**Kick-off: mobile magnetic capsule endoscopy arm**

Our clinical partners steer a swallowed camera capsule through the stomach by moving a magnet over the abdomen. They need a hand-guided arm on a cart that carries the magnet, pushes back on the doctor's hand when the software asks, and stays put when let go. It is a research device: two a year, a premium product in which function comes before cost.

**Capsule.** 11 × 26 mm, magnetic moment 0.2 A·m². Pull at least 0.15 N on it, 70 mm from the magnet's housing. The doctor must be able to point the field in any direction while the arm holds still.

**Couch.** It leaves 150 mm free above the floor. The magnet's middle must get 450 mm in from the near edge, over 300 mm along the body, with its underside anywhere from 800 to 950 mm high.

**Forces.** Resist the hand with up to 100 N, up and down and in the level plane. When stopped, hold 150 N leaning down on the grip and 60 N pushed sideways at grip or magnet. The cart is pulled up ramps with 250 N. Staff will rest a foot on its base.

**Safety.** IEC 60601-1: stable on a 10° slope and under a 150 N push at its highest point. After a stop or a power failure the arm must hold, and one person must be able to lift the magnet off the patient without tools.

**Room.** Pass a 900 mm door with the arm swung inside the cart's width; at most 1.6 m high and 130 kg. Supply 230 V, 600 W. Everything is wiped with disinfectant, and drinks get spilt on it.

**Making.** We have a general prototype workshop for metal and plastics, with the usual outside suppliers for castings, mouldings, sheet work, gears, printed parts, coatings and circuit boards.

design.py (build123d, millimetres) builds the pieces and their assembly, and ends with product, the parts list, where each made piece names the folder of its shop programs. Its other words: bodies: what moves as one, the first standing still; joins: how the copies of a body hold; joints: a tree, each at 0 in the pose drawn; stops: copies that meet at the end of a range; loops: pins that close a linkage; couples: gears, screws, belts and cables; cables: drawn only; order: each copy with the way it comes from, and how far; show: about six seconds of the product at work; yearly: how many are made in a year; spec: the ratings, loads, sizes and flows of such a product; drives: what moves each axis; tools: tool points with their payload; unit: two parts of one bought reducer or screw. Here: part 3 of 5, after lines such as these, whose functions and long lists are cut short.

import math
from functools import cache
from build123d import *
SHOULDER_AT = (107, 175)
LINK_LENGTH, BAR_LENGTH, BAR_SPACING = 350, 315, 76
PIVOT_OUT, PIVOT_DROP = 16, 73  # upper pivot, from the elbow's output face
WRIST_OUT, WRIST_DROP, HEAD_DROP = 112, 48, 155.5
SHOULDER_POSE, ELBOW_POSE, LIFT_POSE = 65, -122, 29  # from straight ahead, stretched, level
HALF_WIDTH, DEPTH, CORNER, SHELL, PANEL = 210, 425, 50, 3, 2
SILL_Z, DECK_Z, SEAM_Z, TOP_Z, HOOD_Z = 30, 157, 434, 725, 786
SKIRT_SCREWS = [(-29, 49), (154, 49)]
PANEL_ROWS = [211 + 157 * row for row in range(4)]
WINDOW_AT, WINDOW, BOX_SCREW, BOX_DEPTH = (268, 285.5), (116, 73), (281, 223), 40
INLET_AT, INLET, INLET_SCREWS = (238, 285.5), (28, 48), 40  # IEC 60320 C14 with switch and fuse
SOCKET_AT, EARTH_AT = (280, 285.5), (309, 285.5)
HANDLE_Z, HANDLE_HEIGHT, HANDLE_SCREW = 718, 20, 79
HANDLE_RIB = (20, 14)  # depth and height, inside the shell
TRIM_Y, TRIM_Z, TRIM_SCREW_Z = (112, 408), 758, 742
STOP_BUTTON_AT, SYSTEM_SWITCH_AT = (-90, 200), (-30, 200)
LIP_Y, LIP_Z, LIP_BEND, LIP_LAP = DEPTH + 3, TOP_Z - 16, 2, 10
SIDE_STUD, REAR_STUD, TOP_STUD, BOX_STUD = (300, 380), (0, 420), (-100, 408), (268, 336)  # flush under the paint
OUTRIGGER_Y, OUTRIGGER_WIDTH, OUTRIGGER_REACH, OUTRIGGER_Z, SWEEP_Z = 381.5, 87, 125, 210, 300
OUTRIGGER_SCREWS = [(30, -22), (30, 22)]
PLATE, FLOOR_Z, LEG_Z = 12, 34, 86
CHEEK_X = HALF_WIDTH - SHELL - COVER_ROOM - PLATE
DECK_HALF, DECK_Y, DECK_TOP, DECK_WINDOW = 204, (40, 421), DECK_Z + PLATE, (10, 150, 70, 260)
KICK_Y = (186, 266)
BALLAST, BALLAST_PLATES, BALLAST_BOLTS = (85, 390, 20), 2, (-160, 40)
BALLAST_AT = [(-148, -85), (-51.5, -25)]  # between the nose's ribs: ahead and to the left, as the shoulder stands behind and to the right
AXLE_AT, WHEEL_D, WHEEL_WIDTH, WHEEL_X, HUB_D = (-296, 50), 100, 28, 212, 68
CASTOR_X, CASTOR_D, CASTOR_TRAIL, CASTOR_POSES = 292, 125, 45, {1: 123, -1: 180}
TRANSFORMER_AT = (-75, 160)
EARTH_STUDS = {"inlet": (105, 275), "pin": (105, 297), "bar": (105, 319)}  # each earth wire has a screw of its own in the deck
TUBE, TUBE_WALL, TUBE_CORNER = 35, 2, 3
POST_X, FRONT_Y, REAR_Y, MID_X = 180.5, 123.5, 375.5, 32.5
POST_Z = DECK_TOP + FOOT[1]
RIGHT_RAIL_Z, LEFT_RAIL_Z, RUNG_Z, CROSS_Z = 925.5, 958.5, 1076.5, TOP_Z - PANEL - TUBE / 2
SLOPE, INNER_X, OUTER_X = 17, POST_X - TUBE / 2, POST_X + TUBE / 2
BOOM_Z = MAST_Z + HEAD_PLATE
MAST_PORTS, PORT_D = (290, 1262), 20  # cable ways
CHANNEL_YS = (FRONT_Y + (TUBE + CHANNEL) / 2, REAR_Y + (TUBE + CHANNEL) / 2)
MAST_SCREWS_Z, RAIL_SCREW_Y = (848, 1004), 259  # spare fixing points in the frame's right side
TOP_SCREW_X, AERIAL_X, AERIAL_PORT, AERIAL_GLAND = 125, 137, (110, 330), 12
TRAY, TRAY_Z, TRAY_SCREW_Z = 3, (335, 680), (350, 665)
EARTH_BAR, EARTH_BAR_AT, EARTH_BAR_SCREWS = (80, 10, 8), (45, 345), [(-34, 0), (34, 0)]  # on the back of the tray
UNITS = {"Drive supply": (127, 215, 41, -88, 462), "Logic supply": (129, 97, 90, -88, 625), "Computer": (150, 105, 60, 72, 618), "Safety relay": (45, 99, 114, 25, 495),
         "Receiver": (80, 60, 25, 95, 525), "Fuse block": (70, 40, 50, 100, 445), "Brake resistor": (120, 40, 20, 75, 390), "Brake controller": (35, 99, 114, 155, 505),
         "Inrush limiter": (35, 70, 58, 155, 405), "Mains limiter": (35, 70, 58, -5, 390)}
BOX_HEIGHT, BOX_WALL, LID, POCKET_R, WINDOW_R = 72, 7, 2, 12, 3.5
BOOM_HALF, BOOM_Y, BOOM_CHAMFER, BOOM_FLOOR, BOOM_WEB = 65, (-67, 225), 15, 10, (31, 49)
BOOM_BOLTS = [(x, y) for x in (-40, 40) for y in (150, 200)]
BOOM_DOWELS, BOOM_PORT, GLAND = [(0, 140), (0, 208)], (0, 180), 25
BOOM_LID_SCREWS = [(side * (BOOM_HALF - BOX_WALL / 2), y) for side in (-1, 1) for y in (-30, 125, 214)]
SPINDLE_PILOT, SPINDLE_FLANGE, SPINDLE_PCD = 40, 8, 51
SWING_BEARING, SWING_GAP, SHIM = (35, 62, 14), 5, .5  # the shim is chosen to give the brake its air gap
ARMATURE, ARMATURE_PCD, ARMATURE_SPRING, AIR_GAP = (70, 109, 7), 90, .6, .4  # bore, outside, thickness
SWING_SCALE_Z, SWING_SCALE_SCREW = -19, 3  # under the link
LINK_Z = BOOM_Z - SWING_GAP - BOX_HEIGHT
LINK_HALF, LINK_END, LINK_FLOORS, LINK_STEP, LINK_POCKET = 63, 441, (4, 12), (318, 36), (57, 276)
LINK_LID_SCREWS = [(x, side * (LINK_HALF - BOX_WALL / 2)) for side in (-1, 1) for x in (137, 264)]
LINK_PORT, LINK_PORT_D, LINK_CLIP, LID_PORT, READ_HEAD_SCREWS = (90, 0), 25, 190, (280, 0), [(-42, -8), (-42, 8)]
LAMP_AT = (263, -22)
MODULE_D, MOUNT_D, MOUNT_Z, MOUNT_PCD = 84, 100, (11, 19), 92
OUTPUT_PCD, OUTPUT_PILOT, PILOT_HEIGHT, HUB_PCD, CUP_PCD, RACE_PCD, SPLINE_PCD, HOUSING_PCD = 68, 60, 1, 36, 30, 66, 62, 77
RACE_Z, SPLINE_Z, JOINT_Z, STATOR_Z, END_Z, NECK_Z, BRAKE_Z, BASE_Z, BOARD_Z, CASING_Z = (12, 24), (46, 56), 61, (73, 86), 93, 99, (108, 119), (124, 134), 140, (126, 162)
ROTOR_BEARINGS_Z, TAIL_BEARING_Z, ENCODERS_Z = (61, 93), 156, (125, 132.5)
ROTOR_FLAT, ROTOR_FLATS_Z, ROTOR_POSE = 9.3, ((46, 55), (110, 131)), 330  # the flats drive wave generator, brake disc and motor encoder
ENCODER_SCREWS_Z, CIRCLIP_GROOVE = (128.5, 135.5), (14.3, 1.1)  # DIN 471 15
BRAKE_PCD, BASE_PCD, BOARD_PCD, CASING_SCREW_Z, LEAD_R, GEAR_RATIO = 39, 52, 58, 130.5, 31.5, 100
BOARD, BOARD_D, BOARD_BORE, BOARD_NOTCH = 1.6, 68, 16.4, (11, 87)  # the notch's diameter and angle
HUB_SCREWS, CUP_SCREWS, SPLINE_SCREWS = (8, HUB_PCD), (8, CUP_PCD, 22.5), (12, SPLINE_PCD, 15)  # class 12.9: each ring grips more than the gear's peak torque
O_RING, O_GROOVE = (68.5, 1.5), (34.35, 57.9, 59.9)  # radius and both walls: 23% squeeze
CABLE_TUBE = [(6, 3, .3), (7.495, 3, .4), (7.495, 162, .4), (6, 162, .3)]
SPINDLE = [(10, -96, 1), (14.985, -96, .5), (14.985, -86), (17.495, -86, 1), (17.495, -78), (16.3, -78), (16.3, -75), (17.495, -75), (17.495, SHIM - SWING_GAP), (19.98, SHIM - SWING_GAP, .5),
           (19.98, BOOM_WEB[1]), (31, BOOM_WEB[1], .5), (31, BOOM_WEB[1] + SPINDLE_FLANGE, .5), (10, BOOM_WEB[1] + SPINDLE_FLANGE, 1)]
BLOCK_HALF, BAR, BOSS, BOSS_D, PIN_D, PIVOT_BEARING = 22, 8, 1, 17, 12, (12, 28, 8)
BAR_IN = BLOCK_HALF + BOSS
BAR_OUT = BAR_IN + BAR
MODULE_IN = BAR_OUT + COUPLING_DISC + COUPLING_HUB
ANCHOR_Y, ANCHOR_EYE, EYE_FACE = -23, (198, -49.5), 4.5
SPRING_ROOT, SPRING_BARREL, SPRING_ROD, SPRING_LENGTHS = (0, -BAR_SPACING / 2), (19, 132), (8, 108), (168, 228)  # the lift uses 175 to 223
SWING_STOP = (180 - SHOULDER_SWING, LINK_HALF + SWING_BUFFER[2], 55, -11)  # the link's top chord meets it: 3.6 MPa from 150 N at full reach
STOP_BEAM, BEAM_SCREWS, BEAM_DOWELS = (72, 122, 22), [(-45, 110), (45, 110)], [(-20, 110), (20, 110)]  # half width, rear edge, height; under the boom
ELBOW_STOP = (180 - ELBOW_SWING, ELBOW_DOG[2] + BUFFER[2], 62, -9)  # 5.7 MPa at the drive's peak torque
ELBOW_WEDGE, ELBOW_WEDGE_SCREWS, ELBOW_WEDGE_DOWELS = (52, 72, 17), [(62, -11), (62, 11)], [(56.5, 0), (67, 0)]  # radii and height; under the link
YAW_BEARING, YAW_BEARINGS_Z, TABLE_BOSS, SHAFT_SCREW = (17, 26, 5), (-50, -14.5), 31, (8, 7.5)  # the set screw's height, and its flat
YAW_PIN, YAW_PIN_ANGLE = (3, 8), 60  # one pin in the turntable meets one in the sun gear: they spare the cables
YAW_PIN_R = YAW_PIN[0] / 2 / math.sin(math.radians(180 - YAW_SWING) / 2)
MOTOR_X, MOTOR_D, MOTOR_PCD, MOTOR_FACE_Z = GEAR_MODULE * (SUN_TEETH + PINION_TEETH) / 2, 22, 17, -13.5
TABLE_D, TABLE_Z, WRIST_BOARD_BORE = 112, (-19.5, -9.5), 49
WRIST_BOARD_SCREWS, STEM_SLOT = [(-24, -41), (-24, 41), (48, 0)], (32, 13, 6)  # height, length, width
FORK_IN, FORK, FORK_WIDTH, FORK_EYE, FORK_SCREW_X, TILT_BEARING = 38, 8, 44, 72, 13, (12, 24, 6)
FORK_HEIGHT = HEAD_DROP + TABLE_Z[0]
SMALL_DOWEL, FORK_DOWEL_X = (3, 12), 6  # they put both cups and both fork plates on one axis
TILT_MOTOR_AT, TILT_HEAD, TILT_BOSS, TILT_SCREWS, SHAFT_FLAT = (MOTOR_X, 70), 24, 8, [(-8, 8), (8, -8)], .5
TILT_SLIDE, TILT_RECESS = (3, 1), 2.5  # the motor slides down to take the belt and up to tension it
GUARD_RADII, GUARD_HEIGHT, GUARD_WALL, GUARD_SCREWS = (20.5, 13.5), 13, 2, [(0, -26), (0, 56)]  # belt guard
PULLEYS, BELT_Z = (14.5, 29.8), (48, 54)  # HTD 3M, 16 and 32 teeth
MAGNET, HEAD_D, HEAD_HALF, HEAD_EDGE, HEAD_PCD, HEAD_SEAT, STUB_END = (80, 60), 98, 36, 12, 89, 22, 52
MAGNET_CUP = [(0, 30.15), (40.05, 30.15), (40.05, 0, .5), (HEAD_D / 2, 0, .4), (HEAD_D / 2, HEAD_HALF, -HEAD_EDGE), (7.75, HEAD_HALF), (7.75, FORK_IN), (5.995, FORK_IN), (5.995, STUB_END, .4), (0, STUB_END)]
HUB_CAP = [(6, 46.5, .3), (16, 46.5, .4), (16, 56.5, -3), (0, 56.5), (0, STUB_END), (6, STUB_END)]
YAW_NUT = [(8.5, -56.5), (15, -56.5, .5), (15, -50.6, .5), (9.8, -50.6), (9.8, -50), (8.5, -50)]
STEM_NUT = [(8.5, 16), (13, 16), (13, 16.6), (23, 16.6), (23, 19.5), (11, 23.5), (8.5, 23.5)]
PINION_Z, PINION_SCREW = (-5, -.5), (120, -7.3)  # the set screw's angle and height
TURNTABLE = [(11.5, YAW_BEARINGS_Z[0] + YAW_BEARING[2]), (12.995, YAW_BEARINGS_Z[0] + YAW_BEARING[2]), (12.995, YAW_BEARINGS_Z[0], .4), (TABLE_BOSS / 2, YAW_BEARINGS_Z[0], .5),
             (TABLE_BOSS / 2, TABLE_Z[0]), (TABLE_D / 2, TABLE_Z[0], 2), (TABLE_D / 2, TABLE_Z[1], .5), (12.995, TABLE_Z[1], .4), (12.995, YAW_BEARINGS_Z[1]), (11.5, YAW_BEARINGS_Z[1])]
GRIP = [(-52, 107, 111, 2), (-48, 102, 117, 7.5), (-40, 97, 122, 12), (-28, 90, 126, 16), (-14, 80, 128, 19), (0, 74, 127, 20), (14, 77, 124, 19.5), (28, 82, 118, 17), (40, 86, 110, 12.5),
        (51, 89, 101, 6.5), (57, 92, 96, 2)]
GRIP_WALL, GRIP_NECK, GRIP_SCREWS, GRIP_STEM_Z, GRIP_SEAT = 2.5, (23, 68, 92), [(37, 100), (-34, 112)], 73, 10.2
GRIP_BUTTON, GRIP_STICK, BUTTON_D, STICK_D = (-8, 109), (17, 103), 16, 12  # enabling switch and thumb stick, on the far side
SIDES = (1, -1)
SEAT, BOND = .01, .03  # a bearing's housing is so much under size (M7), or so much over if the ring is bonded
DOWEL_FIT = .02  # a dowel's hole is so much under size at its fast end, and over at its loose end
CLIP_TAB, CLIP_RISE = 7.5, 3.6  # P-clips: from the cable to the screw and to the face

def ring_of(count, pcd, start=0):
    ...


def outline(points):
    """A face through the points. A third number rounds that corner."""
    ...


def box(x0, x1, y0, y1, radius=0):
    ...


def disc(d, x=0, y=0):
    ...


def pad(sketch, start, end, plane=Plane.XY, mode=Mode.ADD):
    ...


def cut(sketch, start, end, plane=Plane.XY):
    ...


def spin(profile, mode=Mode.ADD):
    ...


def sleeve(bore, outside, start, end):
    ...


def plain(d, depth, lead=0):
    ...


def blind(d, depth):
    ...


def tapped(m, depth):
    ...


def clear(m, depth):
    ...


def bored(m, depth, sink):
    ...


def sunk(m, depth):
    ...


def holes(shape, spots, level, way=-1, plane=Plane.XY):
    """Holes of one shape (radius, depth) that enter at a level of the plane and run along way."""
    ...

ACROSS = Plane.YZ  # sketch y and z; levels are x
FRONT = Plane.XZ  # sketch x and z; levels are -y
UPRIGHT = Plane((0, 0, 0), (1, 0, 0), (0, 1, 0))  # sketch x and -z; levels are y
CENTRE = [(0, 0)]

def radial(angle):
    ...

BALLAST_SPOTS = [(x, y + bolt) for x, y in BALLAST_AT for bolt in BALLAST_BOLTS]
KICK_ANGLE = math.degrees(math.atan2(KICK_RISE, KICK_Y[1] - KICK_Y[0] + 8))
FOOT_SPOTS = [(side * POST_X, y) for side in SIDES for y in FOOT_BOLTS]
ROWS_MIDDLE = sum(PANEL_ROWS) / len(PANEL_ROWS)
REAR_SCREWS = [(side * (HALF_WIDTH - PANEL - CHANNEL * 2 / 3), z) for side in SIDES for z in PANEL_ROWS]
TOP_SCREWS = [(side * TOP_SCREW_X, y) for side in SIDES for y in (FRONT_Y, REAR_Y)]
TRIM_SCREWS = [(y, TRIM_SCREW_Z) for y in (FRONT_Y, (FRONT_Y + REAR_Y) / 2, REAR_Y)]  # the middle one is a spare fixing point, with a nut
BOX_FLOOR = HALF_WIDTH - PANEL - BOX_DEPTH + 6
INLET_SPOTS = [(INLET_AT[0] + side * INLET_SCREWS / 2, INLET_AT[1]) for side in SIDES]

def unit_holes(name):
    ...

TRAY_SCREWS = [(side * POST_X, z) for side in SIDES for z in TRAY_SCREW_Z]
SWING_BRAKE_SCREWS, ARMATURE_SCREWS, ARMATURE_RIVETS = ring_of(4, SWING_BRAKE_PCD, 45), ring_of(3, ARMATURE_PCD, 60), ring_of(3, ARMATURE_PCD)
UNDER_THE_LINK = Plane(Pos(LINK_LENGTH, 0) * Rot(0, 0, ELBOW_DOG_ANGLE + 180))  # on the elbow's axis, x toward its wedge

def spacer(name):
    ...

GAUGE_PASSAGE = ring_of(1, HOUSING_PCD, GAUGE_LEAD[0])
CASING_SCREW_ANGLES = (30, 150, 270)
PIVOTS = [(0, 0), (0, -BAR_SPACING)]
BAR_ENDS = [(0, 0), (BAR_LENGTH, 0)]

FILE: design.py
def make_stem_nut():
    with BuildPart() as part:
        spin(STEM_NUT)
        holes(plain(3, 7), ring_of(2, 34), STEM_NUT[3][1], 1)  # for a pin spanner
    return part.part


def make_yaw_nut():
    with BuildPart() as part:
        spin(YAW_NUT)
        holes(plain(3, 7), ring_of(2, 24), YAW_NUT[0][1], 1)  # for a pin spanner
    return part.part


def make_yaw_spacer():
    return spacer("Yaw spacer")


FORK_DOWELS = [(x * FORK_DOWEL_X, y * (FORK_IN + FORK / 2)) for x in SIDES for y in SIDES]
FORK_SCREWS = [(x * FORK_SCREW_X, y * (FORK_IN + FORK / 2)) for x in SIDES for y in SIDES]
MOTOR_SCREWS = [(x - MOTOR_X, y) for x, y in ring_of(3, MOTOR_PCD, 60)]


def make_turntable():
    low, high = TABLE_Z
    with BuildPart() as part:
        spin(TURNTABLE)
        holes(plain(3, high - low), WRIST_BOARD_SCREWS, high)
        holes(plain(SMALL_DOWEL[0] + DOWEL_FIT, high - low), FORK_DOWELS, high)
        holes(bored(4, high - low, 4.3), FORK_SCREWS, high)
        holes(plain(MOTOR_D, MOTOR_FACE_Z - low, .4), [(-MOTOR_X, 0)], low, 1)
        holes(plain(12, high - low), [(-MOTOR_X, 0)], high)
        holes(blind(YAW_PIN[0] - DOWEL_FIT, 6), ring_of(1, 2 * YAW_PIN_R, YAW_PIN_ANGLE), high)
        holes(clear(2, high - low), MOTOR_SCREWS, high)
    return part.part


def make_wrist_board():
    """Open to one side, so that it slides out past the sun gear."""
    with BuildPart() as part:
        pad(disc(TABLE_D), 0, BOARD)
        cut(disc(WRIST_BOARD_BORE), 0, BOARD)
        cut(box(-TABLE_D, 0, -WRIST_BOARD_BORE / 2, WRIST_BOARD_BORE / 2), 0, BOARD)
        holes(plain(3.2, BOARD), WRIST_BOARD_SCREWS, BOARD)
    return part.part


def tension_slot(width, x, y):
    with BuildSketch() as sketch:
        with Locations((x, y + (TILT_SLIDE[1] - TILT_SLIDE[0]) / 2)):
            SlotCenterToCenter(sum(TILT_SLIDE), width, rotation=90)
    return sketch.sketch


def fork_plate(side):
    """Its inner face is z = 0; the far one carries the tilt motor on a lug."""
    half, (x, y) = FORK_WIDTH / 2, TILT_MOTOR_AT
    lug = [(half, y - 18, 6), (x + 15, y - 18, 10), (x + 15, y + 16, 10), (half, y + 16, 6)] if side > 0 else []
    with BuildPart() as part:
        pad(outline([(half, 0), *lug, (half, FORK_HEIGHT), (-half, FORK_HEIGHT), (-half, 0)]), 0, side * FORK)
        pad(disc(FORK_EYE), 0, side * FORK)
        fillet([e for e in part.edges().filter_by(Axis.Z) if abs(abs(e.center().X) - half) < .01 and 0 < e.center().Y < FORK_EYE / 2], 12)
        holes(plain(21, FORK), CENTRE, 0, side)
        holes(plain(TILT_BEARING[1] - SEAT, TILT_BEARING[2], .4), CENTRE, 0, side)
        holes(tapped(4, 10), [(way * FORK_SCREW_X, -side * FORK / 2) for way in SIDES], FORK_HEIGHT, plane=UPRIGHT)
        holes(blind(SMALL_DOWEL[0] - DOWEL_FIT, 8), [(way * FORK_DOWEL_X, -side * FORK / 2) for way in SIDES], FORK_HEIGHT, plane=UPRIGHT)
        if side > 0:
            cut(tension_slot(TILT_BOSS + .4, x, y), 0, FORK)
            for u, v in TILT_SCREWS:
                cut(tension_slot(4, x + u, y + v), 0, FORK)
                cut(tension_slot(7.4, x + u, y + v), FORK - TILT_RECESS, FORK)
            holes(plain(3, FORK), GUARD_SCREWS, FORK)
        else:
            cut(box(8 - half, half - 8, 48, FORK_HEIGHT - 18, 6), -FORK, 2 - FORK)
            holes(plain(5, FORK), [(way * 7, 86) for way in SIDES], 0, -1)
    return part.part


def make_near_fork():
    return fork_plate(-1)


def make_far_fork():
    return fork_plate(1)


def make_magnet_cup():
    """Both halves are alike: turned over, each one's screws meet the other's threads, and its dowel the other's loose hole."""
    with BuildPart() as part:
        spin(MAGNET_CUP)
        holes(tapped(5, 11), CENTRE, STUB_END)
        holes(bored(3, HEAD_HALF, HEAD_HALF - HEAD_SEAT), ring_of(2, HEAD_PCD, 45), HEAD_HALF)
        holes(tapped(3, 9.5), ring_of(2, HEAD_PCD, 135), 0, 1)
        for side in SIDES:
            holes(blind(SMALL_DOWEL[0] - side * DOWEL_FIT, 8), [(0, side * HEAD_PCD / 2)], 0, 1)
    return part.part


def make_magnet():
    with BuildPart() as part:
        spin([(0, -MAGNET[1] / 2), (MAGNET[0] / 2, -MAGNET[1] / 2, 1), (MAGNET[0] / 2, MAGNET[1] / 2, 1), (0, MAGNET[1] / 2)])
    return part.part


def make_hub_cap():
    with BuildPart() as part:
        spin(HUB_CAP)
        holes(sunk(5, 5), CENTRE, HUB_CAP[3][1])
    return part.part


def pulley(d, bore):
    low, high = BELT_Z
    with BuildPart() as part:
        spin([(bore / 2, low - 1.2), (d / 2 + 2, low - 1.2), (d / 2 + 2, low - .3), (d / 2, low - .3), (d / 2, high + .3), (d / 2 + 2, high + .3), (d / 2 + 2, high + 1.2), (bore / 2, high + 1.2)])
        holes(plain(3, d / 2), [(0, low + 2)], d / 2, plane=ACROSS)
    return part.part


def make_motor_pulley():
    return pulley(PULLEYS[0], 6)


def make_head_pulley():
    return pulley(PULLEYS[1], 12)


def belt_loop(large, small):
    """The face round a circle on the tilt axis and one on its motor."""
    far = Vector(*TILT_MOTOR_AT)
    lean = math.degrees(math.acos((large - small) / far.length))
    left, right = (far.normalized().rotate(Axis.Z, way * lean) for way in SIDES)
    return Face(Wire([Edge.make_three_point_arc(left * large, far.normalized() * -large, right * large), Edge.make_line(right * large, far + right * small),
                      Edge.make_three_point_arc(far + right * small, far + far.normalized() * small, far + left * small), Edge.make_line(far + left * small, left * large)]))


def make_belt():
    small, large = (d / 2 for d in PULLEYS)
    with BuildPart() as part:
        pad(belt_loop(large + 1.3, small + 1.3), *BELT_Z)
        cut(belt_loop(large, small), *BELT_Z)
    return part.part


def make_belt_guard():
    with BuildPart() as part:
        pad(belt_loop(*GUARD_RADII), 0, GUARD_HEIGHT)
        fillet(part.faces().sort_by(Axis.Z)[-1].edges(), GUARD_WALL)
        pad(box(-6, 10, GUARD_SCREWS[0][1] - 5, GUARD_SCREWS[1][1] + 5, 4), 0, SHELL)
        cut(belt_loop(*[r - GUARD_WALL for r in GUARD_RADII]), 0, GUARD_HEIGHT - GUARD_WALL)
        holes(clear(3, SHELL), GUARD_SCREWS, SHELL)
    return part.part


def make_yaw_motor():
    with BuildPart() as part:
        spin([(0, -86), (9, -86), (9, -78), (10.98, -78), (10.98, -41), (10.4, -41), (10.4, -40), (10.98, -40), (10.98, 0, .4), (2.03, 0), (2.03, -10), (0, -10)])
        holes(plain(2, 5), ring_of(3, MOTOR_PCD, 60), 0)
    return part.part


def make_yaw_motor_shaft():
    with BuildPart() as part:
        spin([(0, -9.9), (2, -9.9), (2, 12.5, .3), (0, 12.5)])
        cut(box(-3, 3, 2.5, 13), 2 - SHAFT_FLAT, 3, radial(PINION_SCREW[0]))
    return part.part


def make_tilt_motor():
    half = TILT_HEAD / 2
    with BuildPart() as part:
        pad(box(-half, half, -half, half, 3), -TILT_HEAD, 0)
        pad(disc(MOTOR_D, 0, half), half, 56, UPRIGHT)
        pad(disc(TILT_BOSS), 0, 2)
        holes(plain(6.06, 14), CENTRE, 2)
        holes(plain(3, 6), TILT_SCREWS, 0)
    return part.part


def make_tilt_motor_shaft():
    with BuildPart() as part:
        spin([(0, -11.9), (3, -11.9), (3, 17, .4), (0, 17)])
        cut(box(-4, 4, 7, 18), 3 - SHAFT_FLAT, 4, ACROSS)
    return part.part


@cache
def grip_body(wall):
    rows = GRIP[2:-2] if wall else GRIP
    return Solid.make_loft([Wire.make_ellipse((top - low) / 2 - wall, half - wall, Plane((x, 0, (low + top) / 2), (0, 0, 1), (1, 0, 0))) if top - low > 2 * half else
                            Wire.make_circle(half - wall, Plane((x, 0, (low + top) / 2), (0, 0, 1), (1, 0, 0))) for x, low, top, half in rows])

def grip_shell(side):
    neck, low, high = GRIP_NECK
    with BuildPart() as room:
        add(grip_body(GRIP_WALL))
        for x, z in GRIP_SCREWS:
            cut(disc(9, x, z), -25, 25, FRONT)
    with BuildPart() as part:
        add(grip_body(0))
        add(room.part, mode=Mode.SUBTRACT)
        spin([(0, low), (neck / 2 - 2, low), (neck / 2, low + 4), (neck / 2, high), (0, high)])
        holes(plain(15.1, high - low), CENTRE, high)
        pad(box(-60, 60, side * .05, side * 30), 60, 135, mode=Mode.INTERSECT)
        holes(bored(3, 25, 25 - GRIP_SEAT), [(0, GRIP_STEM_Z)], -side * 25, side, FRONT)
        if side > 0:
            holes([(3, 0), (3, 19), (1.6, 19), (1.6, 25), (0, 25)], GRIP_SCREWS, -25, 1, FRONT)
        else:
            holes(blind(2.3, 8), GRIP_SCREWS, 0, 1, FRONT)
            for d, spot in ((BUTTON_D, GRIP_BUTTON), (STICK_D, GRIP_STICK)):
                holes(plain(d + .3, 25), [spot], 0, 1, FRONT)
    return part.part


def make_near_grip():
    return grip_shell(1)


def make_far_grip():
    return grip_shell(-1)


def make_enable_button():
    with BuildPart() as part:
        spin([(0, 2), (BUTTON_D / 2, 2), (BUTTON_D / 2, 22, -2), (0, 22)])
    return part.part


def make_thumb_stick():
    with BuildPart() as part:
        spin([(0, 4), (STICK_D / 2, 4), (STICK_D / 2, 20, 1), (2, 20), (2, 22), (4.5, 22), (4.5, 25, -1.5), (0, 25)])
    return part.part


# ================================================================ standard parts
BEARINGS = {"6001": (*PIVOT_BEARING, 17.1), "6805": (25, 37, 7, 28.8), "6802": (15, 24, 5, 17.9), "6803": (*YAW_BEARING, 19.9), "6901": (*TILT_BEARING, 15.8), "7007": (*SWING_BEARING, 44)}


def race(r, width):
    return [(r, width / 2 - .6), (r - .6, width / 2), (r, width / 2 + .6)]


def make_inner_ring(kind):
    bore, outside, width, land = BEARINGS[kind]
    with BuildPart() as part:
        spin([(bore / 2, 0), (land / 2, 0), *race(land / 2, width), (land / 2, width), (bore / 2, width)])
    return part.part


def make_outer_ring(kind):
    bore, outside, width, land = BEARINGS[kind]
    seal = bore + outside - land
    with BuildPart() as part:
        spin([(land / 2 + .05, .3), (seal / 2, .3), (seal / 2, 0), (outside / 2, 0), (outside / 2, width), (seal / 2, width), (seal / 2, width - .3), (land / 2 + .05, width - .3),
              *race(land / 2 + .05, width)[::-1]])
    return part.part


CAP_HEADS = {2: (3.8, 1.5), 2.5: (4.5, 2), 3: (5.5, 2.5), 4: (7, 3), 5: (8.5, 4), 6: (10, 5), 8: (13, 6), 10: (16, 8)}  # head, key


def socket(key, top, depth):
    with BuildSketch(Plane.XY.offset(top)) as hexagon:
        RegularPolygon(key / 2, 6, major_radius=False)
    extrude(hexagon.sketch, -depth, mode=Mode.SUBTRACT)


def make_cap_screw(m, length):
    head, key = CAP_HEADS[m]
    with BuildPart() as part:
        spin([(0, -length), (m / 2, -length, .1 * m), (m / 2, 0), (head / 2, 0), (head / 2, m, .08 * m), (0, m)])
        socket(key, m, .55 * m)
    return part.part


def make_button_screw(m, length):
    with BuildPart() as part:
        spin([(0, -length), (m / 2, -length, .1 * m), (m / 2, 0), (.95 * m, 0), (.95 * m, .1 * m), (.75 * m, .36 * m), (.42 * m, .55 * m), (0, .55 * m)])
        socket(.62 * m, .55 * m, .35 * m)
    return part.part


def make_countersunk_screw(m, length):
    with BuildPart() as part:
        spin([(0, -length), (m / 2, -length, .1 * m), (m / 2, -.62 * m), (1.12 * m, 0), (0, 0)])
        socket(.62 * m, 0, .4 * m)
    return part.part


def make_tapping_screw(d, length):
    with BuildPart() as part:
        spin([(0, -length), (.1 * d, -length), (d / 2, .8 * d - length), (d / 2, 0), (.95 * d, 0), (.95 * d, .48 * d), (.62 * d, .83 * d), (0, .83 * d)])
        for wide, long in ((.1, .45), (.45, .1)):
            cut(box(-wide * d, wide * d, -long * d, long * d), .4 * d, d)
    return part.part


def make_set_screw(m, length):
    with BuildPart() as part:
        spin([(0, -length), (m / 2, -length, .12 * m), (m / 2, 0), (0, 0)])
        socket(m / 2, 0, .4 * m)
    return part.part


# ISO 7379: shoulder, its length, thread, its length, head, its height
SHOULDER_SCREWS = {"Axle": (16, 25, 12, 18, 24, 11), "Eye screw": (8, 10, 6, 11, 13, 5.5)}


def make_shoulder_screw(name):
    d, length, m, thread, head, height = SHOULDER_SCREWS[name]
    with BuildPart() as part:
        spin([(0, -thread), (m / 2, -thread, .1 * m), (m / 2, 0), (d / 2, 0), (d / 2, length), (head / 2, length), (head / 2, length + height, .6), (0, length + height)])
        socket(d / 2, length + height, height / 2)
    return part.part


def make_dowel(d, length):
    with BuildPart() as part:
        spin([(0, 0), (d / 2, 0, .1 * d), (d / 2, length, .1 * d), (0, length)])
    return part.part


def make_nut(m, flats, height, collar=0):
    with BuildPart() as part:
        with BuildSketch():
            RegularPolygon(flats / 2, 6, major_radius=False)
            Circle(m / 2, mode=Mode.SUBTRACT)
        extrude(amount=height)
        if collar:
            spin([(m / 2, height), (.47 * flats, height), (.4 * flats, height + collar), (m / 2, height + collar)])
    return part.part


def make_washer(bore, outside, thickness):
    with BuildPart() as part:
        sleeve(bore, outside, 0, thickness)
    return part.part


# ================================================================ where the links stand in the parked pose
CART = Location()
BOOM = Pos(*SHOULDER_AT, BOOM_Z)
LINK = Pos(*SHOULDER_AT, LINK_Z) * Rot(0, 0, SHOULDER_POSE - 90)
ELBOW_MODULE = LINK * Pos(LINK_LENGTH, 0, -MOUNT_Z[1])
FORE = ELBOW_MODULE * Rot(0, 0, ELBOW_POSE)
ROOT = FORE * Pos(PIVOT_OUT, 0, -PIVOT_DROP) * Rot(90, 0, 0)
LIFT_MODULE = ROOT * Pos(0, 0, MODULE_IN)
UPPER = ROOT * Rot(0, 0, LIFT_POSE)
LOWER = ROOT * Pos(0, -BAR_SPACING) * Rot(0, 0, LIFT_POSE)
TIP = UPPER * Pos(BAR_LENGTH, 0) * Rot(0, 0, -LIFT_POSE)
WRIST = TIP * Pos(WRIST_OUT, -WRIST_DROP) * Rot(-90, 0, 0)
HEAD = WRIST * Pos(0, 0, -HEAD_DROP) * Rot(90, 0, 0)
SPRING_SPAN = Vector(*ANCHOR_EYE).rotate(Axis.Z, LIFT_POSE) - Vector(*SPRING_ROOT)
SPRING = ROOT * Pos(*SPRING_ROOT) * Rot(0, 0, math.degrees(math.atan2(SPRING_SPAN.Y, SPRING_SPAN.X)))
FLIP = Rot(180, 0, 0)
X, Y, Z = Vector(1, 0, 0), Vector(0, 1, 0), Vector(0, 0, 1)


def point(frame, *at):
    return [round(v, 4) for v in (frame * Pos(*at)).position]


def towards(frame, way):
    return [round(v, 6) for v in (frame * Pos(way)).position - frame.position]


# ================================================================ the pieces, put together in order
# Machine screws, axles, castor stems and both nuts of the yaw shaft go in with medium threadlocker.
# Cap screws in the modules are class 12.9 and all screws and small dowels on the wrist A4 stainless, but they are listed without a grade
places, bodies, joins, order, standard = {}, {"cart": []}, [], [], {}


def fit(piece, body, *frames):
    """Places copies of a piece on a body, and gives their names."""
    names = [f"{piece}-{len(places.setdefault(piece, [])) + k + 1}" for k in range(len(frames))]
    places[piece] += frames
    bodies.setdefault(body, []).extend(names)
    return names


def put(steps, copies, frame, way, travel):
    steps.append({"put": copies, "from": towards(frame, way), "travel": travel})


def mount(steps, piece, body, frame, way, travel, *held):
    """One copy comes in along a direction of its own frame; held: (other copy, kind of join), ..."""
    name, = fit(piece, body, frame)
    put(steps, [name], frame, way, travel) if steps else steps.append({"put": [name]})
    joins.extend([name, other, kind] for other, kind in held)
    return name


def bring(steps, name, group, frame, way, travel):
    steps.append({"group": name, "steps": group})
    put(steps, ["@" + name], frame, way, travel)


def screws(steps, kind, size, length, body, frame, spots, level, way=-1, plane=Plane.XY, travel=0):
    """Screws whose heads bear at a level of the plane and whose shanks run along way."""
    size = f"{size}x{length}" if kind == "Tapping" else f"M{size}x{length}"
    standard[f"{kind} screw {size}"] = {"Cap": "ISO4762", "Button": "ISO7380", "Countersunk": "ISO10642", "Tapping": "TAPPING", "Set": "ISO4026"}[kind] + " " + size
    frames = [frame * plane.location * Pos(x, y, level) * Rot(90 + 90 * way, 0, 0) for x, y in spots]
    put(steps, fit(f"{kind} screw {size}", body, *frames), frames[0], Z, travel or length + 10)


def bearing(steps, kind, inner, outer, frame, way, travel):
    """inner, outer: the body of each ring. Gives both copies."""
    rings = fit(f"Bearing {kind} inner", inner, frame) + fit(f"Bearing {kind} outer", outer, frame)
    put(steps, rings, frame, way, travel)
    return rings


def clip(steps, body, frame):
    """A P-clip for a cable that runs along the frame's x."""
    mount(steps, "Cable clip", body, frame, Z, 80)
    screws(steps, "Button", 3, 6, body, frame, [(0, CLIP_TAB)], 2, travel=80)


def clip_pair(steps, body, frame):
    """Two P-clips back to back, for two cables side by side."""
    for turn in (0, 180):
        clip(steps, body, frame * Rot(0, 0, turn) * Pos(0, CLIP_RISE))


def buffers(steps, piece, block, body, frame, stop, turn=0):
    """A pad on each flank of a wedge that lies on the frame's x; the first ends the joint's lower limit."""
    angle, back, radius, z = stop
    for side in SIDES:
        mount(steps, piece, body, frame * Rot(0, 0, side * angle) * Pos(radius, -side * back, z) * Rot(-90 * side, 0, turn), Z, 20, (block, "glue"))


def laid(steps, piece, body, frame, how, on):
    """A bead or a foil that takes its shape on the piece that it sticks to."""
    name, = fit(piece, body, frame)
    steps.append({"put": [name], "in_place": how})
    joins.append([name, on, "glue"])


def pressed(first, second):
    joins.append([first, second, "press"])


def build_chassis():
    base = mount(order, "Base plate", "cart", CART, Z, 0)
    kick = mount(order, "Kick plate", "cart", Pos(0, KICK_Y[0] - 4, FLOOR_Z + PLATE) * Rot(KICK_ANGLE, 0, 0), Z, 150, (base, "weld"))
    cheeks = [mount(order, "Cheek", "cart", Pos(side * (CHEEK_X + PLATE / 2) - PLATE / 2, 0, 0), side * X, 40, (base, "weld"), (kick, "weld")) for side in SIDES]
    mount(order, "Deck", "cart", CART, Z, 40, *[(cheek, "weld") for cheek in cheeks])  # MAG fillet welds
    for x, y in BALLAST_AT:
        for k in range(BALLAST_PLATES):
            mount(order, "Ballast", "cart", Pos(x, y, FLOOR_Z + PLATE + k * BALLAST[2]), -Y, 520)
    screws(order, "Countersunk", 10, 50, "cart", CART, BALLAST_SPOTS, FLOOR_Z + PLATE + BALLAST_PLATES * BALLAST[2], travel=60)
    for side, word in zip(SIDES, ("right", "left")):
        swivel = Pos(side * CASTOR_X, OUTRIGGER_Y, 0) * Rot(0, 0, CASTOR_POSES[side])
        axle = swivel * Pos(CASTOR_TRAIL, 0, CASTOR_D / 2) * Rot(90, 0, 0)
        parts = fit("Castor stem", "cart", swivel) + fit("Castor fork", word + " fork", swivel) + fit("Castor wheels", word + " castor", axle) + fit("Castor cap", word + " castor", axle, axle * FLIP)
        put(order, parts, CART, -Z, 30)
        hinge(word + " swivel", "cart", word + " fork", swivel)
        hinge(word + " castor", word + " fork", word + " castor", axle)


def build_frame():
    """TIG welded on a jig, then bolted to the deck."""
    steps, weld = [], lambda *others: [(other, "weld") for other in others]
    at = lambda side, y: Pos(side * POST_X, y, 0)
    right_foot = mount(steps, "Foot bar", "cart", at(1, 0), Z, 0)
    front_right = mount(steps, "Front right post", "cart", at(1, FRONT_Y), Z, 30, *weld(right_foot))
    mast = mount(steps, "Mast post", "cart", at(1, REAR_Y), Z, 30, *weld(right_foot))
    right_rail = mount(steps, "Right rail", "cart", Pos(POST_X, 0, RIGHT_RAIL_Z), X, 50, *weld(front_right, mast))
    front_cross = mount(steps, "Cross rail", "cart", Pos(0, FRONT_Y, CROSS_Z), -X, 30, *weld(front_right))
    rear_cross = mount(steps, "Cross rail", "cart", Pos(0, REAR_Y, CROSS_Z), -X, 30, *weld(mast))
    rung = mount(steps, "Rung", "cart", Pos(0, REAR_Y, RUNG_Z), -X, 30, *weld(mast))
    middle = mount(steps, "Middle post", "cart", Pos(MID_X, REAR_Y, 0), Y, 50, *weld(rear_cross, rung))
    slope = mount(steps, "Slope rail", "cart", Pos(-INNER_X, REAR_Y, LEFT_RAIL_Z - 1) * Rot(0, -SLOPE, 0), Y, 50, *weld(middle))
    front_left = mount(steps, "Front left post", "cart", at(-1, FRONT_Y), -X, 30, *weld(front_cross))
    rear_left = mount(steps, "Rear left post", "cart", at(-1, REAR_Y), -X, 30, *weld(rear_cross, slope))
    mount(steps, "Left rail", "cart", Pos(-POST_X, 0, LEFT_RAIL_Z), Z, 50, *weld(front_left, rear_left))
    mount(steps, "Foot bar", "cart", at(-1, 0), -Z, 30, *weld(front_left, rear_left))
    for side, posts in ((1, (front_right, mast)), (-1, (front_left, rear_left))):
        for post, y, x in zip(posts, CHANNEL_YS, (HALF_WIDTH - PANEL - SHELL, HALF_WIDTH - PANEL)):
            mount(steps, "Channel", "cart", Pos(side * x, y, ROWS_MIDDLE) * Rot(0, 90 - 90 * side, 0) * Rot(0, 0, 90), X, 50, *weld(post))
    mount(steps, "Mast doubler", "cart", Pos(POST_X, REAR_Y - TUBE / 2, 0), -Y, 20, *weld(mast))
    mount(steps, "Taper doubler", "cart", Pos(MID_X, REAR_Y - TUBE / 2, 0), -Y, 20, *weld(middle))
    mount(steps, "Head plate", "cart", BOOM, Z, 30, *weld(mast, middle))
    nuts = [(post, Pos(side * OUTER_X, y, TRIM_SCREW_Z) * Rot(0, 90 * side, 0)) for side, y, post in ((1, FRONT_Y, front_right), (1, REAR_Y, mast), (-1, FRONT_Y, front_left), (-1, REAR_Y, rear_left))]
    nuts += [(mast if x > 0 else rear_left, Pos(x, REAR_Y - TUBE / 2, z) * FRONT.location) for x, z in TRAY_SCREWS]
    nuts += [(front_cross if y == FRONT_Y else rear_cross, Pos(x, y, TOP_Z - PANEL)) for x, y in TOP_SCREWS]
    spare = [(mast, REAR_Y, z) for z in MAST_SCREWS_Z] + [(right_rail, RAIL_SCREW_Y, RIGHT_RAIL_Z)]
    nuts += [(tube, Pos(OUTER_X, y, z) * Rot(0, 90, 0)) for tube, y, z in spare]
    for tube, frame in nuts:
        mount(steps, "Rivet nut", "cart", frame, Z, 20, (tube, "crimp"))
    screws(steps, "Button", 4, 8, "cart", CART, [(y, z) for tube, y, z in spare], OUTER_X, plane=ACROSS)
    bring(order, "frame", steps, CART, Z, 50)
    screws(order, "Cap", 8, 20, "cart", CART, FOOT_SPOTS, POST_Z)


def build_electrics():
    mount(order, "Transformer", "cart", Pos(*TRANSFORMER_AT, DECK_TOP), -Y, 300)
    screws(order, "Cap", 8, 80, "cart", CART, [TRANSFORMER_AT], DECK_TOP + 72)
    for spot in EARTH_STUDS.values():  # on patches left bare
        mount(order, "Earth lug", "cart", Pos(*spot, DECK_TOP), Z, 20)
        mount(order, "Toothed washer", "cart", Pos(*spot, DECK_TOP + 1), Z, 20)
    screws(order, "Cap", 6, 12, "cart", CART, EARTH_STUDS.values(), DECK_TOP + 1.7)
    for z in MAST_PORTS:
        mount(order, "Mast grommet", "cart", Pos(INNER_X, REAR_Y, z) * Rot(0, -90, 0), Z, 10, ("Mast post-1", "snap"))
    mount(order, "Aerial", "cart", Pos(AERIAL_X, REAR_Y, RUNG_Z - TUBE / 2), -Z, 10, ("Rung-1", "glue"))
    steps, tray = [], Pos(0, REAR_Y - TUBE / 2, 0)
    mount(steps, "Tray", "cart", tray, Z, 0)
    for name, (wide, high, deep, x, z) in UNITS.items():
        mount(steps, name, "cart", tray * Pos(x, -TRAY, z), -Y, 130)
        screws(steps, "Button", 4, 8, "cart", tray * Pos(x, 0, z), unit_holes(name), 0, 1, FRONT)
    bar = tray * Pos(EARTH_BAR_AT[0], 0, EARTH_BAR_AT[1])
    mount(steps, "Earth bar", "cart", bar, Y, 20)
    screws(steps, "Button", 4, 10, "cart", bar, EARTH_BAR_SCREWS, TRAY, plane=FRONT)
    order.extend([{"group": "tray", "steps": steps}, {"put": ["@tray"], "path": [[0, -10, 0], [430, 0, 0]]}])
    for x, z in TRAY_SCREWS:
        screws(order, "Button", 4, 10, "cart", tray, [(x, z)], TRAY, plane=FRONT)
        order[-1] = {"put": order[-1]["put"], "path": [[0, -20, 0], [x, 0, 0]]}


# each panel's earth stud: z inward from its outer face, x along the lead
STUDS = {"Top panel": Plane((*TOP_STUD, TOP_Z), X, -Z), "Rear panel": Plane((REAR_STUD[0], DEPTH, REAR_STUD[1]), -Z, -Y),
         "Right panel": Plane((HALF_WIDTH, *SIDE_STUD), -Z, -X), "Left panel": Plane((-HALF_WIDTH, *SIDE_STUD), -Z, X)}


def earthed(piece, frame):
    """A panel with its earth stud, on a patch left bare. Gives the steps."""
    steps, stud = [], STUDS[piece].location
    panel = mount(steps, piece, "cart", frame, Z, 0)
    mount(steps, "Stud", "cart", stud, -Z, 20, (panel, "press"))
    mount(steps, "Panel lug", "cart", stud * Pos(0, 0, PANEL), Z, 20)
    mount(steps, "Stud nut", "cart", stud * Pos(0, 0, PANEL + 1), Z, 20)
    return steps


def build_covers():
    order.extend([{"group": "top panel", "steps": earthed("Top panel", CART)}, {"put": ["@top panel"], "path": [[0, 0, 20], [0, -340, 0]]}])
    screws(order, "Button", 4, 10, "cart", CART, TOP_SCREWS, TOP_Z)  # bedded in silicone
    mount(order, "Post collar", "cart", CART, Y, 70, ("Top panel-1", "glue"))
    laid(order, "Post seal", "cart", CART, "poured", "Middle post-1")
    for piece, nut, spot, travel in (("Aerial gland", "Aerial gland nut", AERIAL_PORT, 20), ("Stop button", "Ring nut", STOP_BUTTON_AT, 60), ("System switch", "Ring nut", SYSTEM_SWITCH_AT, 60)):
        mount(order, piece, "cart", Pos(*spot, TOP_Z), Z, travel)
        mount(order, nut, "cart", Pos(*spot, TOP_Z - PANEL) * FLIP, Z, travel)
    steps = []
    right = mount(steps, "Right nose", "cart", CART, Z, 0)
    left = mount(steps, "Left nose", "cart", CART, -X, 20, (right, "glue"))
    skirt = mount(steps, "Right skirt", "cart", CART, Y, 20, (right, "glue"))
    mount(steps, "Left skirt", "cart", CART, Y, 20, (left, "glue"), (skirt, "glue"))
    bring(order, "base cover", steps, CART, -Y, 620)
    steps = []
    right = mount(steps, "Lower right shell", "cart", CART, Z, 0)
    left = mount(steps, "Lower left shell", "cart", CART, -X, 20, (right, "glue"))
    upper = mount(steps, "Upper right shell", "cart", CART, Z, 20, (right, "glue"))
    mount(steps, "Upper left shell", "cart", CART, Z, 20, (left, "glue"), (upper, "glue"))
    mount(steps, "Handle", "cart", Pos(0, 0, HANDLE_Z), -Y, 20)
    screws(steps, "Tapping", 4.8, 32, "cart", CART, [(side * HANDLE_SCREW, HANDLE_Z) for side in SIDES], -HANDLE_RIB[0], 1, FRONT)
    bring(order, "front shell", steps, CART, -Y, 200)
    steps, wall = [], lambda at, x: Pos(x, *at) * ACROSS.location
    mount(steps, "Socket box", "cart", CART, Z, 0)
    mount(steps, "Inlet", "cart", wall(INLET_AT, BOX_FLOOR), Z, 80)
    screws(steps, "Tapping", 2.9, 9.5, "cart", CART, INLET_SPOTS, BOX_FLOOR + 2.5, plane=ACROSS, travel=60)
    mount(steps, "Network socket", "cart", wall(SOCKET_AT, BOX_FLOOR), Z, 80)
    mount(steps, "Ring nut", "cart", wall(SOCKET_AT, BOX_FLOOR - 6) * FLIP, Z, 40)
    mount(steps, "Earth pin", "cart", wall(EARTH_AT, BOX_FLOOR), Z, 70)
    for piece, depth in (("Large washer", 6), ("Toothed washer", 7.6), ("Nut", 8.3), ("Earth lug", 13.5), ("Toothed washer", 14.5), ("Nut", 15.2)):  # the lug lies between two nuts
        mount(steps, piece, "cart", Plane((BOX_FLOOR - depth, *EARTH_AT), -Z, -X).location, Z, 30)
    panels, stud = {1: earthed("Right panel", Pos(HALF_WIDTH - PANEL, 0, 0)), -1: earthed("Left panel", Pos(-HALF_WIDTH, 0, 0))}, wall(BOX_STUD, HALF_WIDTH) * FLIP
    mount(panels[1], "Stud", "cart", stud, -Z, 20, ("Right panel-1", "press"))
    bring(panels[1], "socket box", steps, CART, -X, 30)
    mount(panels[1], "Stud nut", "cart", stud * Pos(0, 0, PANEL + 4), Z, 20)
    screws(panels[1], "Tapping", 3.5, 9.5, "cart", CART, [BOX_SCREW], HALF_WIDTH, plane=ACROSS)
    for side, word in zip(SIDES, ("right", "left")):
        mount(steps := [], word.title() + " ledge", "cart", CART, Z, 0)
        screws(steps, "Button", 4, 10, "cart", CART, TRIM_SCREWS[1:2], side * (OUTER_X + 4), -side, ACROSS)
        mount(steps, "Stud nut", "cart", Pos(side * OUTER_X, *TRIM_SCREWS[1]) * Rot(0, -90 * side, 0), Z, 50)
        bring(order, word + " ledge", steps, CART, side * X, 60)
        screws(order, "Button", 4, 10, "cart", CART, TRIM_SCREWS[::2], side * (OUTER_X + 4), -side, ACROSS)
        bring(order, word + " panel", panels[side], CART, side * X, 200)
        screws(order, "Button", 4, 10, "cart", CART, [(y, z) for y in CHANNEL_YS for z in PANEL_ROWS], side * HALF_WIDTH, -side, ACROSS)
        screws(order, "Button", 4, 10, "cart", CART, SKIRT_SCREWS, side * HALF_WIDTH, -side, ACROSS)
        outrigger = Pos(side * HALF_WIDTH, OUTRIGGER_Y, 0) * Rot(0, 0, 90 - 90 * side)
        order.append({"put": fit("Outrigger cover", "cart", outrigger), "path": [[0, 0, 15], [side * 150, 0, 0]]})
        screws(order, "Tapping", 3.5, 22, "cart", outrigger, OUTRIGGER_SCREWS, DECK_Z, 1, travel=23)
        wheel = Pos(side * WHEEL_X, *AXLE_AT) * Rot(0, side * 90, 0)
        mount(order, "Axle spacer", "cart", wheel * Pos(0, 0, CHEEK_X + PLATE - WHEEL_X), Z, 20)
        put(order, fit("Wheel hub", word + " wheel", wheel) + fit("Wheel tyre", word + " wheel", wheel), wheel, Z, 40)
        mount(order, "Axle", "cart", wheel * Pos(0, 0, CHEEK_X + PLATE - WHEEL_X), Z, 60)
        hinge(word + " wheel", "cart", word + " wheel", wheel)
    laid(order, "Top seal", "cart", CART, "poured", "Top panel-1")
    order.extend([{"group": "rear panel", "steps": earthed("Rear panel", Pos(0, DEPTH, 0))}, {"put": ["@rear panel"], "path": [[0, 0, -LIP_LAP - 2], [0, 30, 0]]}])
    screws(order, "Button", 4, 8, "cart", CART, REAR_SCREWS, -DEPTH, 1, FRONT)


def build_shoulder():
    for x, y in BOOM_DOWELS:
        mount(order, "Boom dowel", "cart", BOOM * Pos(x, y, -8), Z, 30, ("Head plate-1", "press"))
    steps = []
    mount(steps, "Boom", "cart", BOOM, Z, 0)
    mount(steps, "Spindle", "cart", BOOM, Z, 180)
    screws(steps, "Cap", 5, 20, "cart", BOOM, ring_of(6, SPINDLE_PCD), BOOM_WEB[1] + SPINDLE_FLANGE, travel=50)
    mount(steps, "Swing brake", "cart", BOOM, -Z, 130)
    screws(steps, "Cap", 5, 25, "cart", BOOM, SWING_BRAKE_SCREWS, BOOM_WEB[1], travel=60)
    beam = mount(stop := [], "Stop beam", "cart", BOOM, Z, 0)
    for x, y in BEAM_DOWELS:
        mount(stop, "Boom dowel", "cart", BOOM * Pos(x, y, -9), Z, 20, (beam, "press"))
    buffers(stop, "Swing buffer", beam, "cart", BOOM * Rot(0, 0, 90), SWING_STOP)
    bring(steps, "shoulder stop", stop, BOOM, -Z, 30)
    screws(steps, "Cap", 8, 25, "cart", BOOM, BEAM_SCREWS, BOOM_FLOOR, travel=90)
    mount(steps, "Gland", "cart", BOOM * Pos(*BOOM_PORT, BOOM_FLOOR), Z, 80)
    mount(steps, "Gland nut", "cart", BOOM * Pos(*BOOM_PORT) * FLIP, Z, 20)
    bring(order, "boom", steps, CART, Z, 120)
    screws(order, "Cap", 8, 20, "cart", BOOM, BOOM_BOLTS, BOOM_FLOOR, travel=90)
    steps = []
    link = mount(steps, "Upper link", "upper link", LINK, Z, 0)
    for z, way in ((0, -Z), (BOX_HEIGHT - SWING_BEARING[2], Z)):
        _, outer = bearing(steps, "7007", "cart", "upper link", LINK * Pos(0, 0, z), way, 30)  # a sliding fit on the spindle
        joins.append([outer, link, "glue"])
        if way.Z < 0:
            mount(steps, "Swing spacer", "cart", LINK * Pos(0, 0, SWING_BEARING[2]), Z, 70)
    mount(steps, "Shim", "cart", LINK * Pos(0, 0, BOX_HEIGHT), Z, 20)
    put(steps, fit("Armature spring", "upper link", LINK * Pos(0, 0, BOX_HEIGHT)) + fit("Swing armature", "upper link", LINK * Pos(0, 0, BOX_HEIGHT + ARMATURE_SPRING + AIR_GAP)), LINK, Z, 20)
    screws(steps, "Cap", 5, 12, "upper link", LINK, ARMATURE_SCREWS, BOX_HEIGHT + ARMATURE_SPRING)
    under = LINK * UNDER_THE_LINK.location
    block = mount(stop := [], "Elbow wedge", "upper link", under, Z, 0)
    for x, y in ELBOW_WEDGE_DOWELS:
        mount(stop, "Dowel", "upper link", under * Pos(x, y, -9), Z, 20, (block, "press"))
    buffers(stop, "Buffer", block, "upper link", under, ELBOW_STOP)
    bring(steps, "elbow stop", stop, LINK, -Z, 20)
    screws(steps, "Cap", 5, 20, "upper link", under, ELBOW_WEDGE_SCREWS, 7 - ELBOW_WEDGE[2], 1)
    mount(steps, "Lamp", "upper link", LINK * Pos(*LAMP_AT), -Z, 30)
    mount(steps, "Small ring nut", "upper link", LINK * Pos(*LAMP_AT, LINK_FLOORS[0]), Z, 80)
    mount(steps, "Link grommet", "upper link", LINK * Pos(*LINK_PORT) * FLIP, Z, 15, (link, "snap"))
    clip_pair(steps, "upper link", LINK * Pos(LINK_CLIP, 0, LINK_FLOORS[0]))
    mount(steps, "Link lid", "upper link", LINK * Pos(0, 0, BOX_HEIGHT), Z, 20)
    screws(steps, "Button", 3, 6, "upper link", LINK, LINK_LID_SCREWS, BOX_HEIGHT + LID)
    bring(order, "upper link", steps, CART, -Z, 120)
    mount(order, "Locknut", "cart", LINK, -Z, 30)
    mount(order, "Swing scale", "cart", LINK * Pos(0, 0, SWING_SCALE_Z), -Z, 20)
    screws(order, "Set", 3, 6, "cart", LINK, [(0, SWING_SCALE_Z + SWING_SCALE_SCREW)], SPINDLE[1][0] + 6, plane=ACROSS)
    mount(order, "Read head", "upper link", LINK, -Z, 30)
    screws(order, "Cap", 3, 10, "upper link", LINK, READ_HEAD_SCREWS, -5, 1)
    mount(order, "Boom lid", "cart", BOOM * Pos(0, 0, BOX_HEIGHT), Z, 20)
    screws(order, "Button", 3, 6, "cart", BOOM, BOOM_LID_SCREWS, BOX_HEIGHT + LID)


def build_module(name, frame, fixed, output, turn):
    """A joint module from its output face back; turn: where its output stands. Gives the steps."""
    rotor, out, spun = name + " rotor", frame * Rot(0, 0, turn), frame * Rot(0, 0, ROTOR_POSE)
    steps, sensor, motor, flange, casing = [], [], [], [], []
    mount(steps, "Gear housing", fixed, frame, Z, 0)
    ring = mount(sensor, "Torque flange", fixed, frame, Z, 0)
    laid(sensor, "Gauge foil", fixed, frame, "wound", ring)
    bring(steps, name + " sensor", sensor, frame, Z, 40)
    screws(steps, "Cap", 3, 8, fixed, frame, ring_of(*SPLINE_SCREWS), RACE_Z[1] + 3.2, 1, travel=30)
    put(steps, fit("Roller inner ring", output, out) + fit("Roller outer ring", fixed, frame), frame, -Z, 30)
    screws(steps, "Cap", 3, 14, fixed, frame, ring_of(6, RACE_PCD), RACE_Z[0] + 3.5, 1)
    mount(steps, "Flexspline", output, out, Z, 50)
    screws(steps, "Cap", 4, 14, output, out, ring_of(*CUP_SCREWS), 29, travel=50)
    mount(steps, "Circular spline", fixed, frame, Z, 30)
    screws(steps, "Cap", 3, 12, fixed, frame, ring_of(*SPLINE_SCREWS), SPLINE_Z[1] - 3.2)
    housing = mount(motor, "Motor housing", fixed, frame, Z, 0)
    front = bearing(motor, "6805", rotor, fixed, frame * Pos(0, 0, ROTOR_BEARINGS_Z[0]), Z, 50)
    mount(motor, "Stator", fixed, frame, Z, 40, (housing, "glue"))
    shaft = mount(motor, "Rotor shaft", rotor, spun, Z, 60)  # a tube backs the inner ring through the empty seat of the seal
    mount(motor, "Shaft seal", fixed, frame, -Z, 20, (housing, "press"))
    mount(motor, "Rotor", rotor, frame, Z, 70, (shaft, "glue"))
    mount(motor, "Wave generator", rotor, spun, -Z, 20, (shaft, "glue"))  # retaining compound takes the play out of its flat
    rear = bearing(motor, "6805", rotor, fixed, frame * Pos(0, 0, ROTOR_BEARINGS_Z[1]), Z, 50)
    mount(motor, "O-ring", fixed, frame * Pos(0, 0, sum(O_GROOVE[1:]) / 2), -Z, 20)
    bring(steps, name + " motor", motor, frame, Z, 30)
    mount(steps, "Wave washer", fixed, frame * Pos(0, 0, ROTOR_BEARINGS_Z[1] + BEARINGS["6805"][2]), Z, 40)
    neck = mount(steps, "Brake housing", fixed, frame, Z, 50)
    mount(steps, "Gauge bush", fixed, frame * Pos(*GAUGE_PASSAGE[0]), Z, 40, (neck, "glue"))
    pressed(front[0], shaft), pressed(front[1], housing), pressed(rear[0], shaft)
    screws(steps, "Cap", 3, 45, fixed, frame, ring_of(6, HOUSING_PCD), NECK_Z)
    put(steps, fit("Motor brake", fixed, frame) + fit("Brake disc", rotor, spun), frame, Z, 35)
    screws(steps, "Cap", 2.5, 16, fixed, frame, ring_of(3, BRAKE_PCD), BRAKE_Z[1], travel=35)
    base = mount(steps, "Drive base", fixed, frame, Z, 20)
    mount(steps, "Lead sleeve", fixed, frame * Pos(0, LEAD_R, 0), Z, 50, (base, "glue"))
    screws(steps, "Countersunk", 3, 16, fixed, frame, ring_of(3, BASE_PCD), BASE_Z[1])
    mount(steps, "Motor encoder", rotor, spun, Z, 20)
    screws(steps, "Set", 3, 6, rotor, spun, [(0, ENCODER_SCREWS_Z[0])], ROTOR_FLAT + 6, plane=ACROSS, travel=35)
    face = mount(flange, "Output flange", output, out, Z, 0)
    tube = mount(flange, "Cable tube", output, out, Z, 20, (face, "press"))
    bring(steps, name + " flange", flange, frame, -Z, 170)
    screws(steps, "Cap", 4, 14, output, out, ring_of(*HUB_SCREWS), 7, 1)
    mount(steps, "Circlip", output, spun * Pos(0, 0, ENCODERS_Z[1]), Z, 40, (tube, "snap"))
    mount(steps, "Output encoder", output, spun, Z, 40)
    screws(steps, "Set", 3, 6, output, spun, [(0, ENCODER_SCREWS_Z[1])], CABLE_TUBE[1][0] + 6, plane=ACROSS, travel=35)
    put(steps, fit("Board spacer", fixed, *[frame * Pos(x, y, BASE_Z[1]) for x, y in ring_of(3, BOARD_PCD, 60)]), frame, Z, 40)
    mount(steps, "Driver board", fixed, frame * Pos(0, 0, BOARD_Z), Z, 40)
    screws(steps, "Cap", 3, 14, fixed, frame, ring_of(3, BOARD_PCD, 60), BOARD_Z + BOARD, travel=40)
    cup = mount(casing, "Drive casing", fixed, frame, Z, 0)
    _, outer = bearing(casing, "6802", output, fixed, frame * Pos(0, 0, TAIL_BEARING_Z), -Z, 50)  # it slides on the tube, so the casing comes off
    pressed(outer, cup)
    bring(steps, name + " casing", casing, frame, Z, 50)
    for angle in CASING_SCREW_ANGLES:
        screws(steps, "Countersunk", 3, 8, fixed, frame, [(0, CASING_SCREW_Z)], 38, plane=radial(angle))
    hinge(rotor, fixed, rotor, frame)
    return steps


def pivot_bearings(steps, block, body, frame):
    """Two bearings and their spacer on each pivot of a block. The pins slide through them."""
    width = PIVOT_BEARING[2]
    for (x, y), bars in zip(PIVOTS, ("upper bars", "lower bars")):
        for side in SIDES:
            _, outer = bearing(steps, "6001", bars, body, frame * Pos(x, y, side * (BLOCK_HALF - width / 2) - width / 2), side * Z, 20)
            pressed(outer, block)
            if side > 0:
                mount(steps, "Pivot spacer", bars, frame * Pos(x, y, width - BLOCK_HALF), -Z, 50)


def pinned_bar(piece, body, frame, root=0):
    """A far bar with its two pins; root: how much thicker it is at the first. Gives the steps."""
    steps = []
    mount(steps, piece, body, frame * Pos(0, 0, BAR_IN), Z, 0)
    for (x, y), more in zip(BAR_ENDS, (root, 0)):
        mount(steps, "Pivot pin", body, frame * Pos(x, y), -Z, 20)
        screws(steps, "Countersunk", 5, 16 + more, body, frame, [(x, y)], BAR_OUT + more)
    return steps
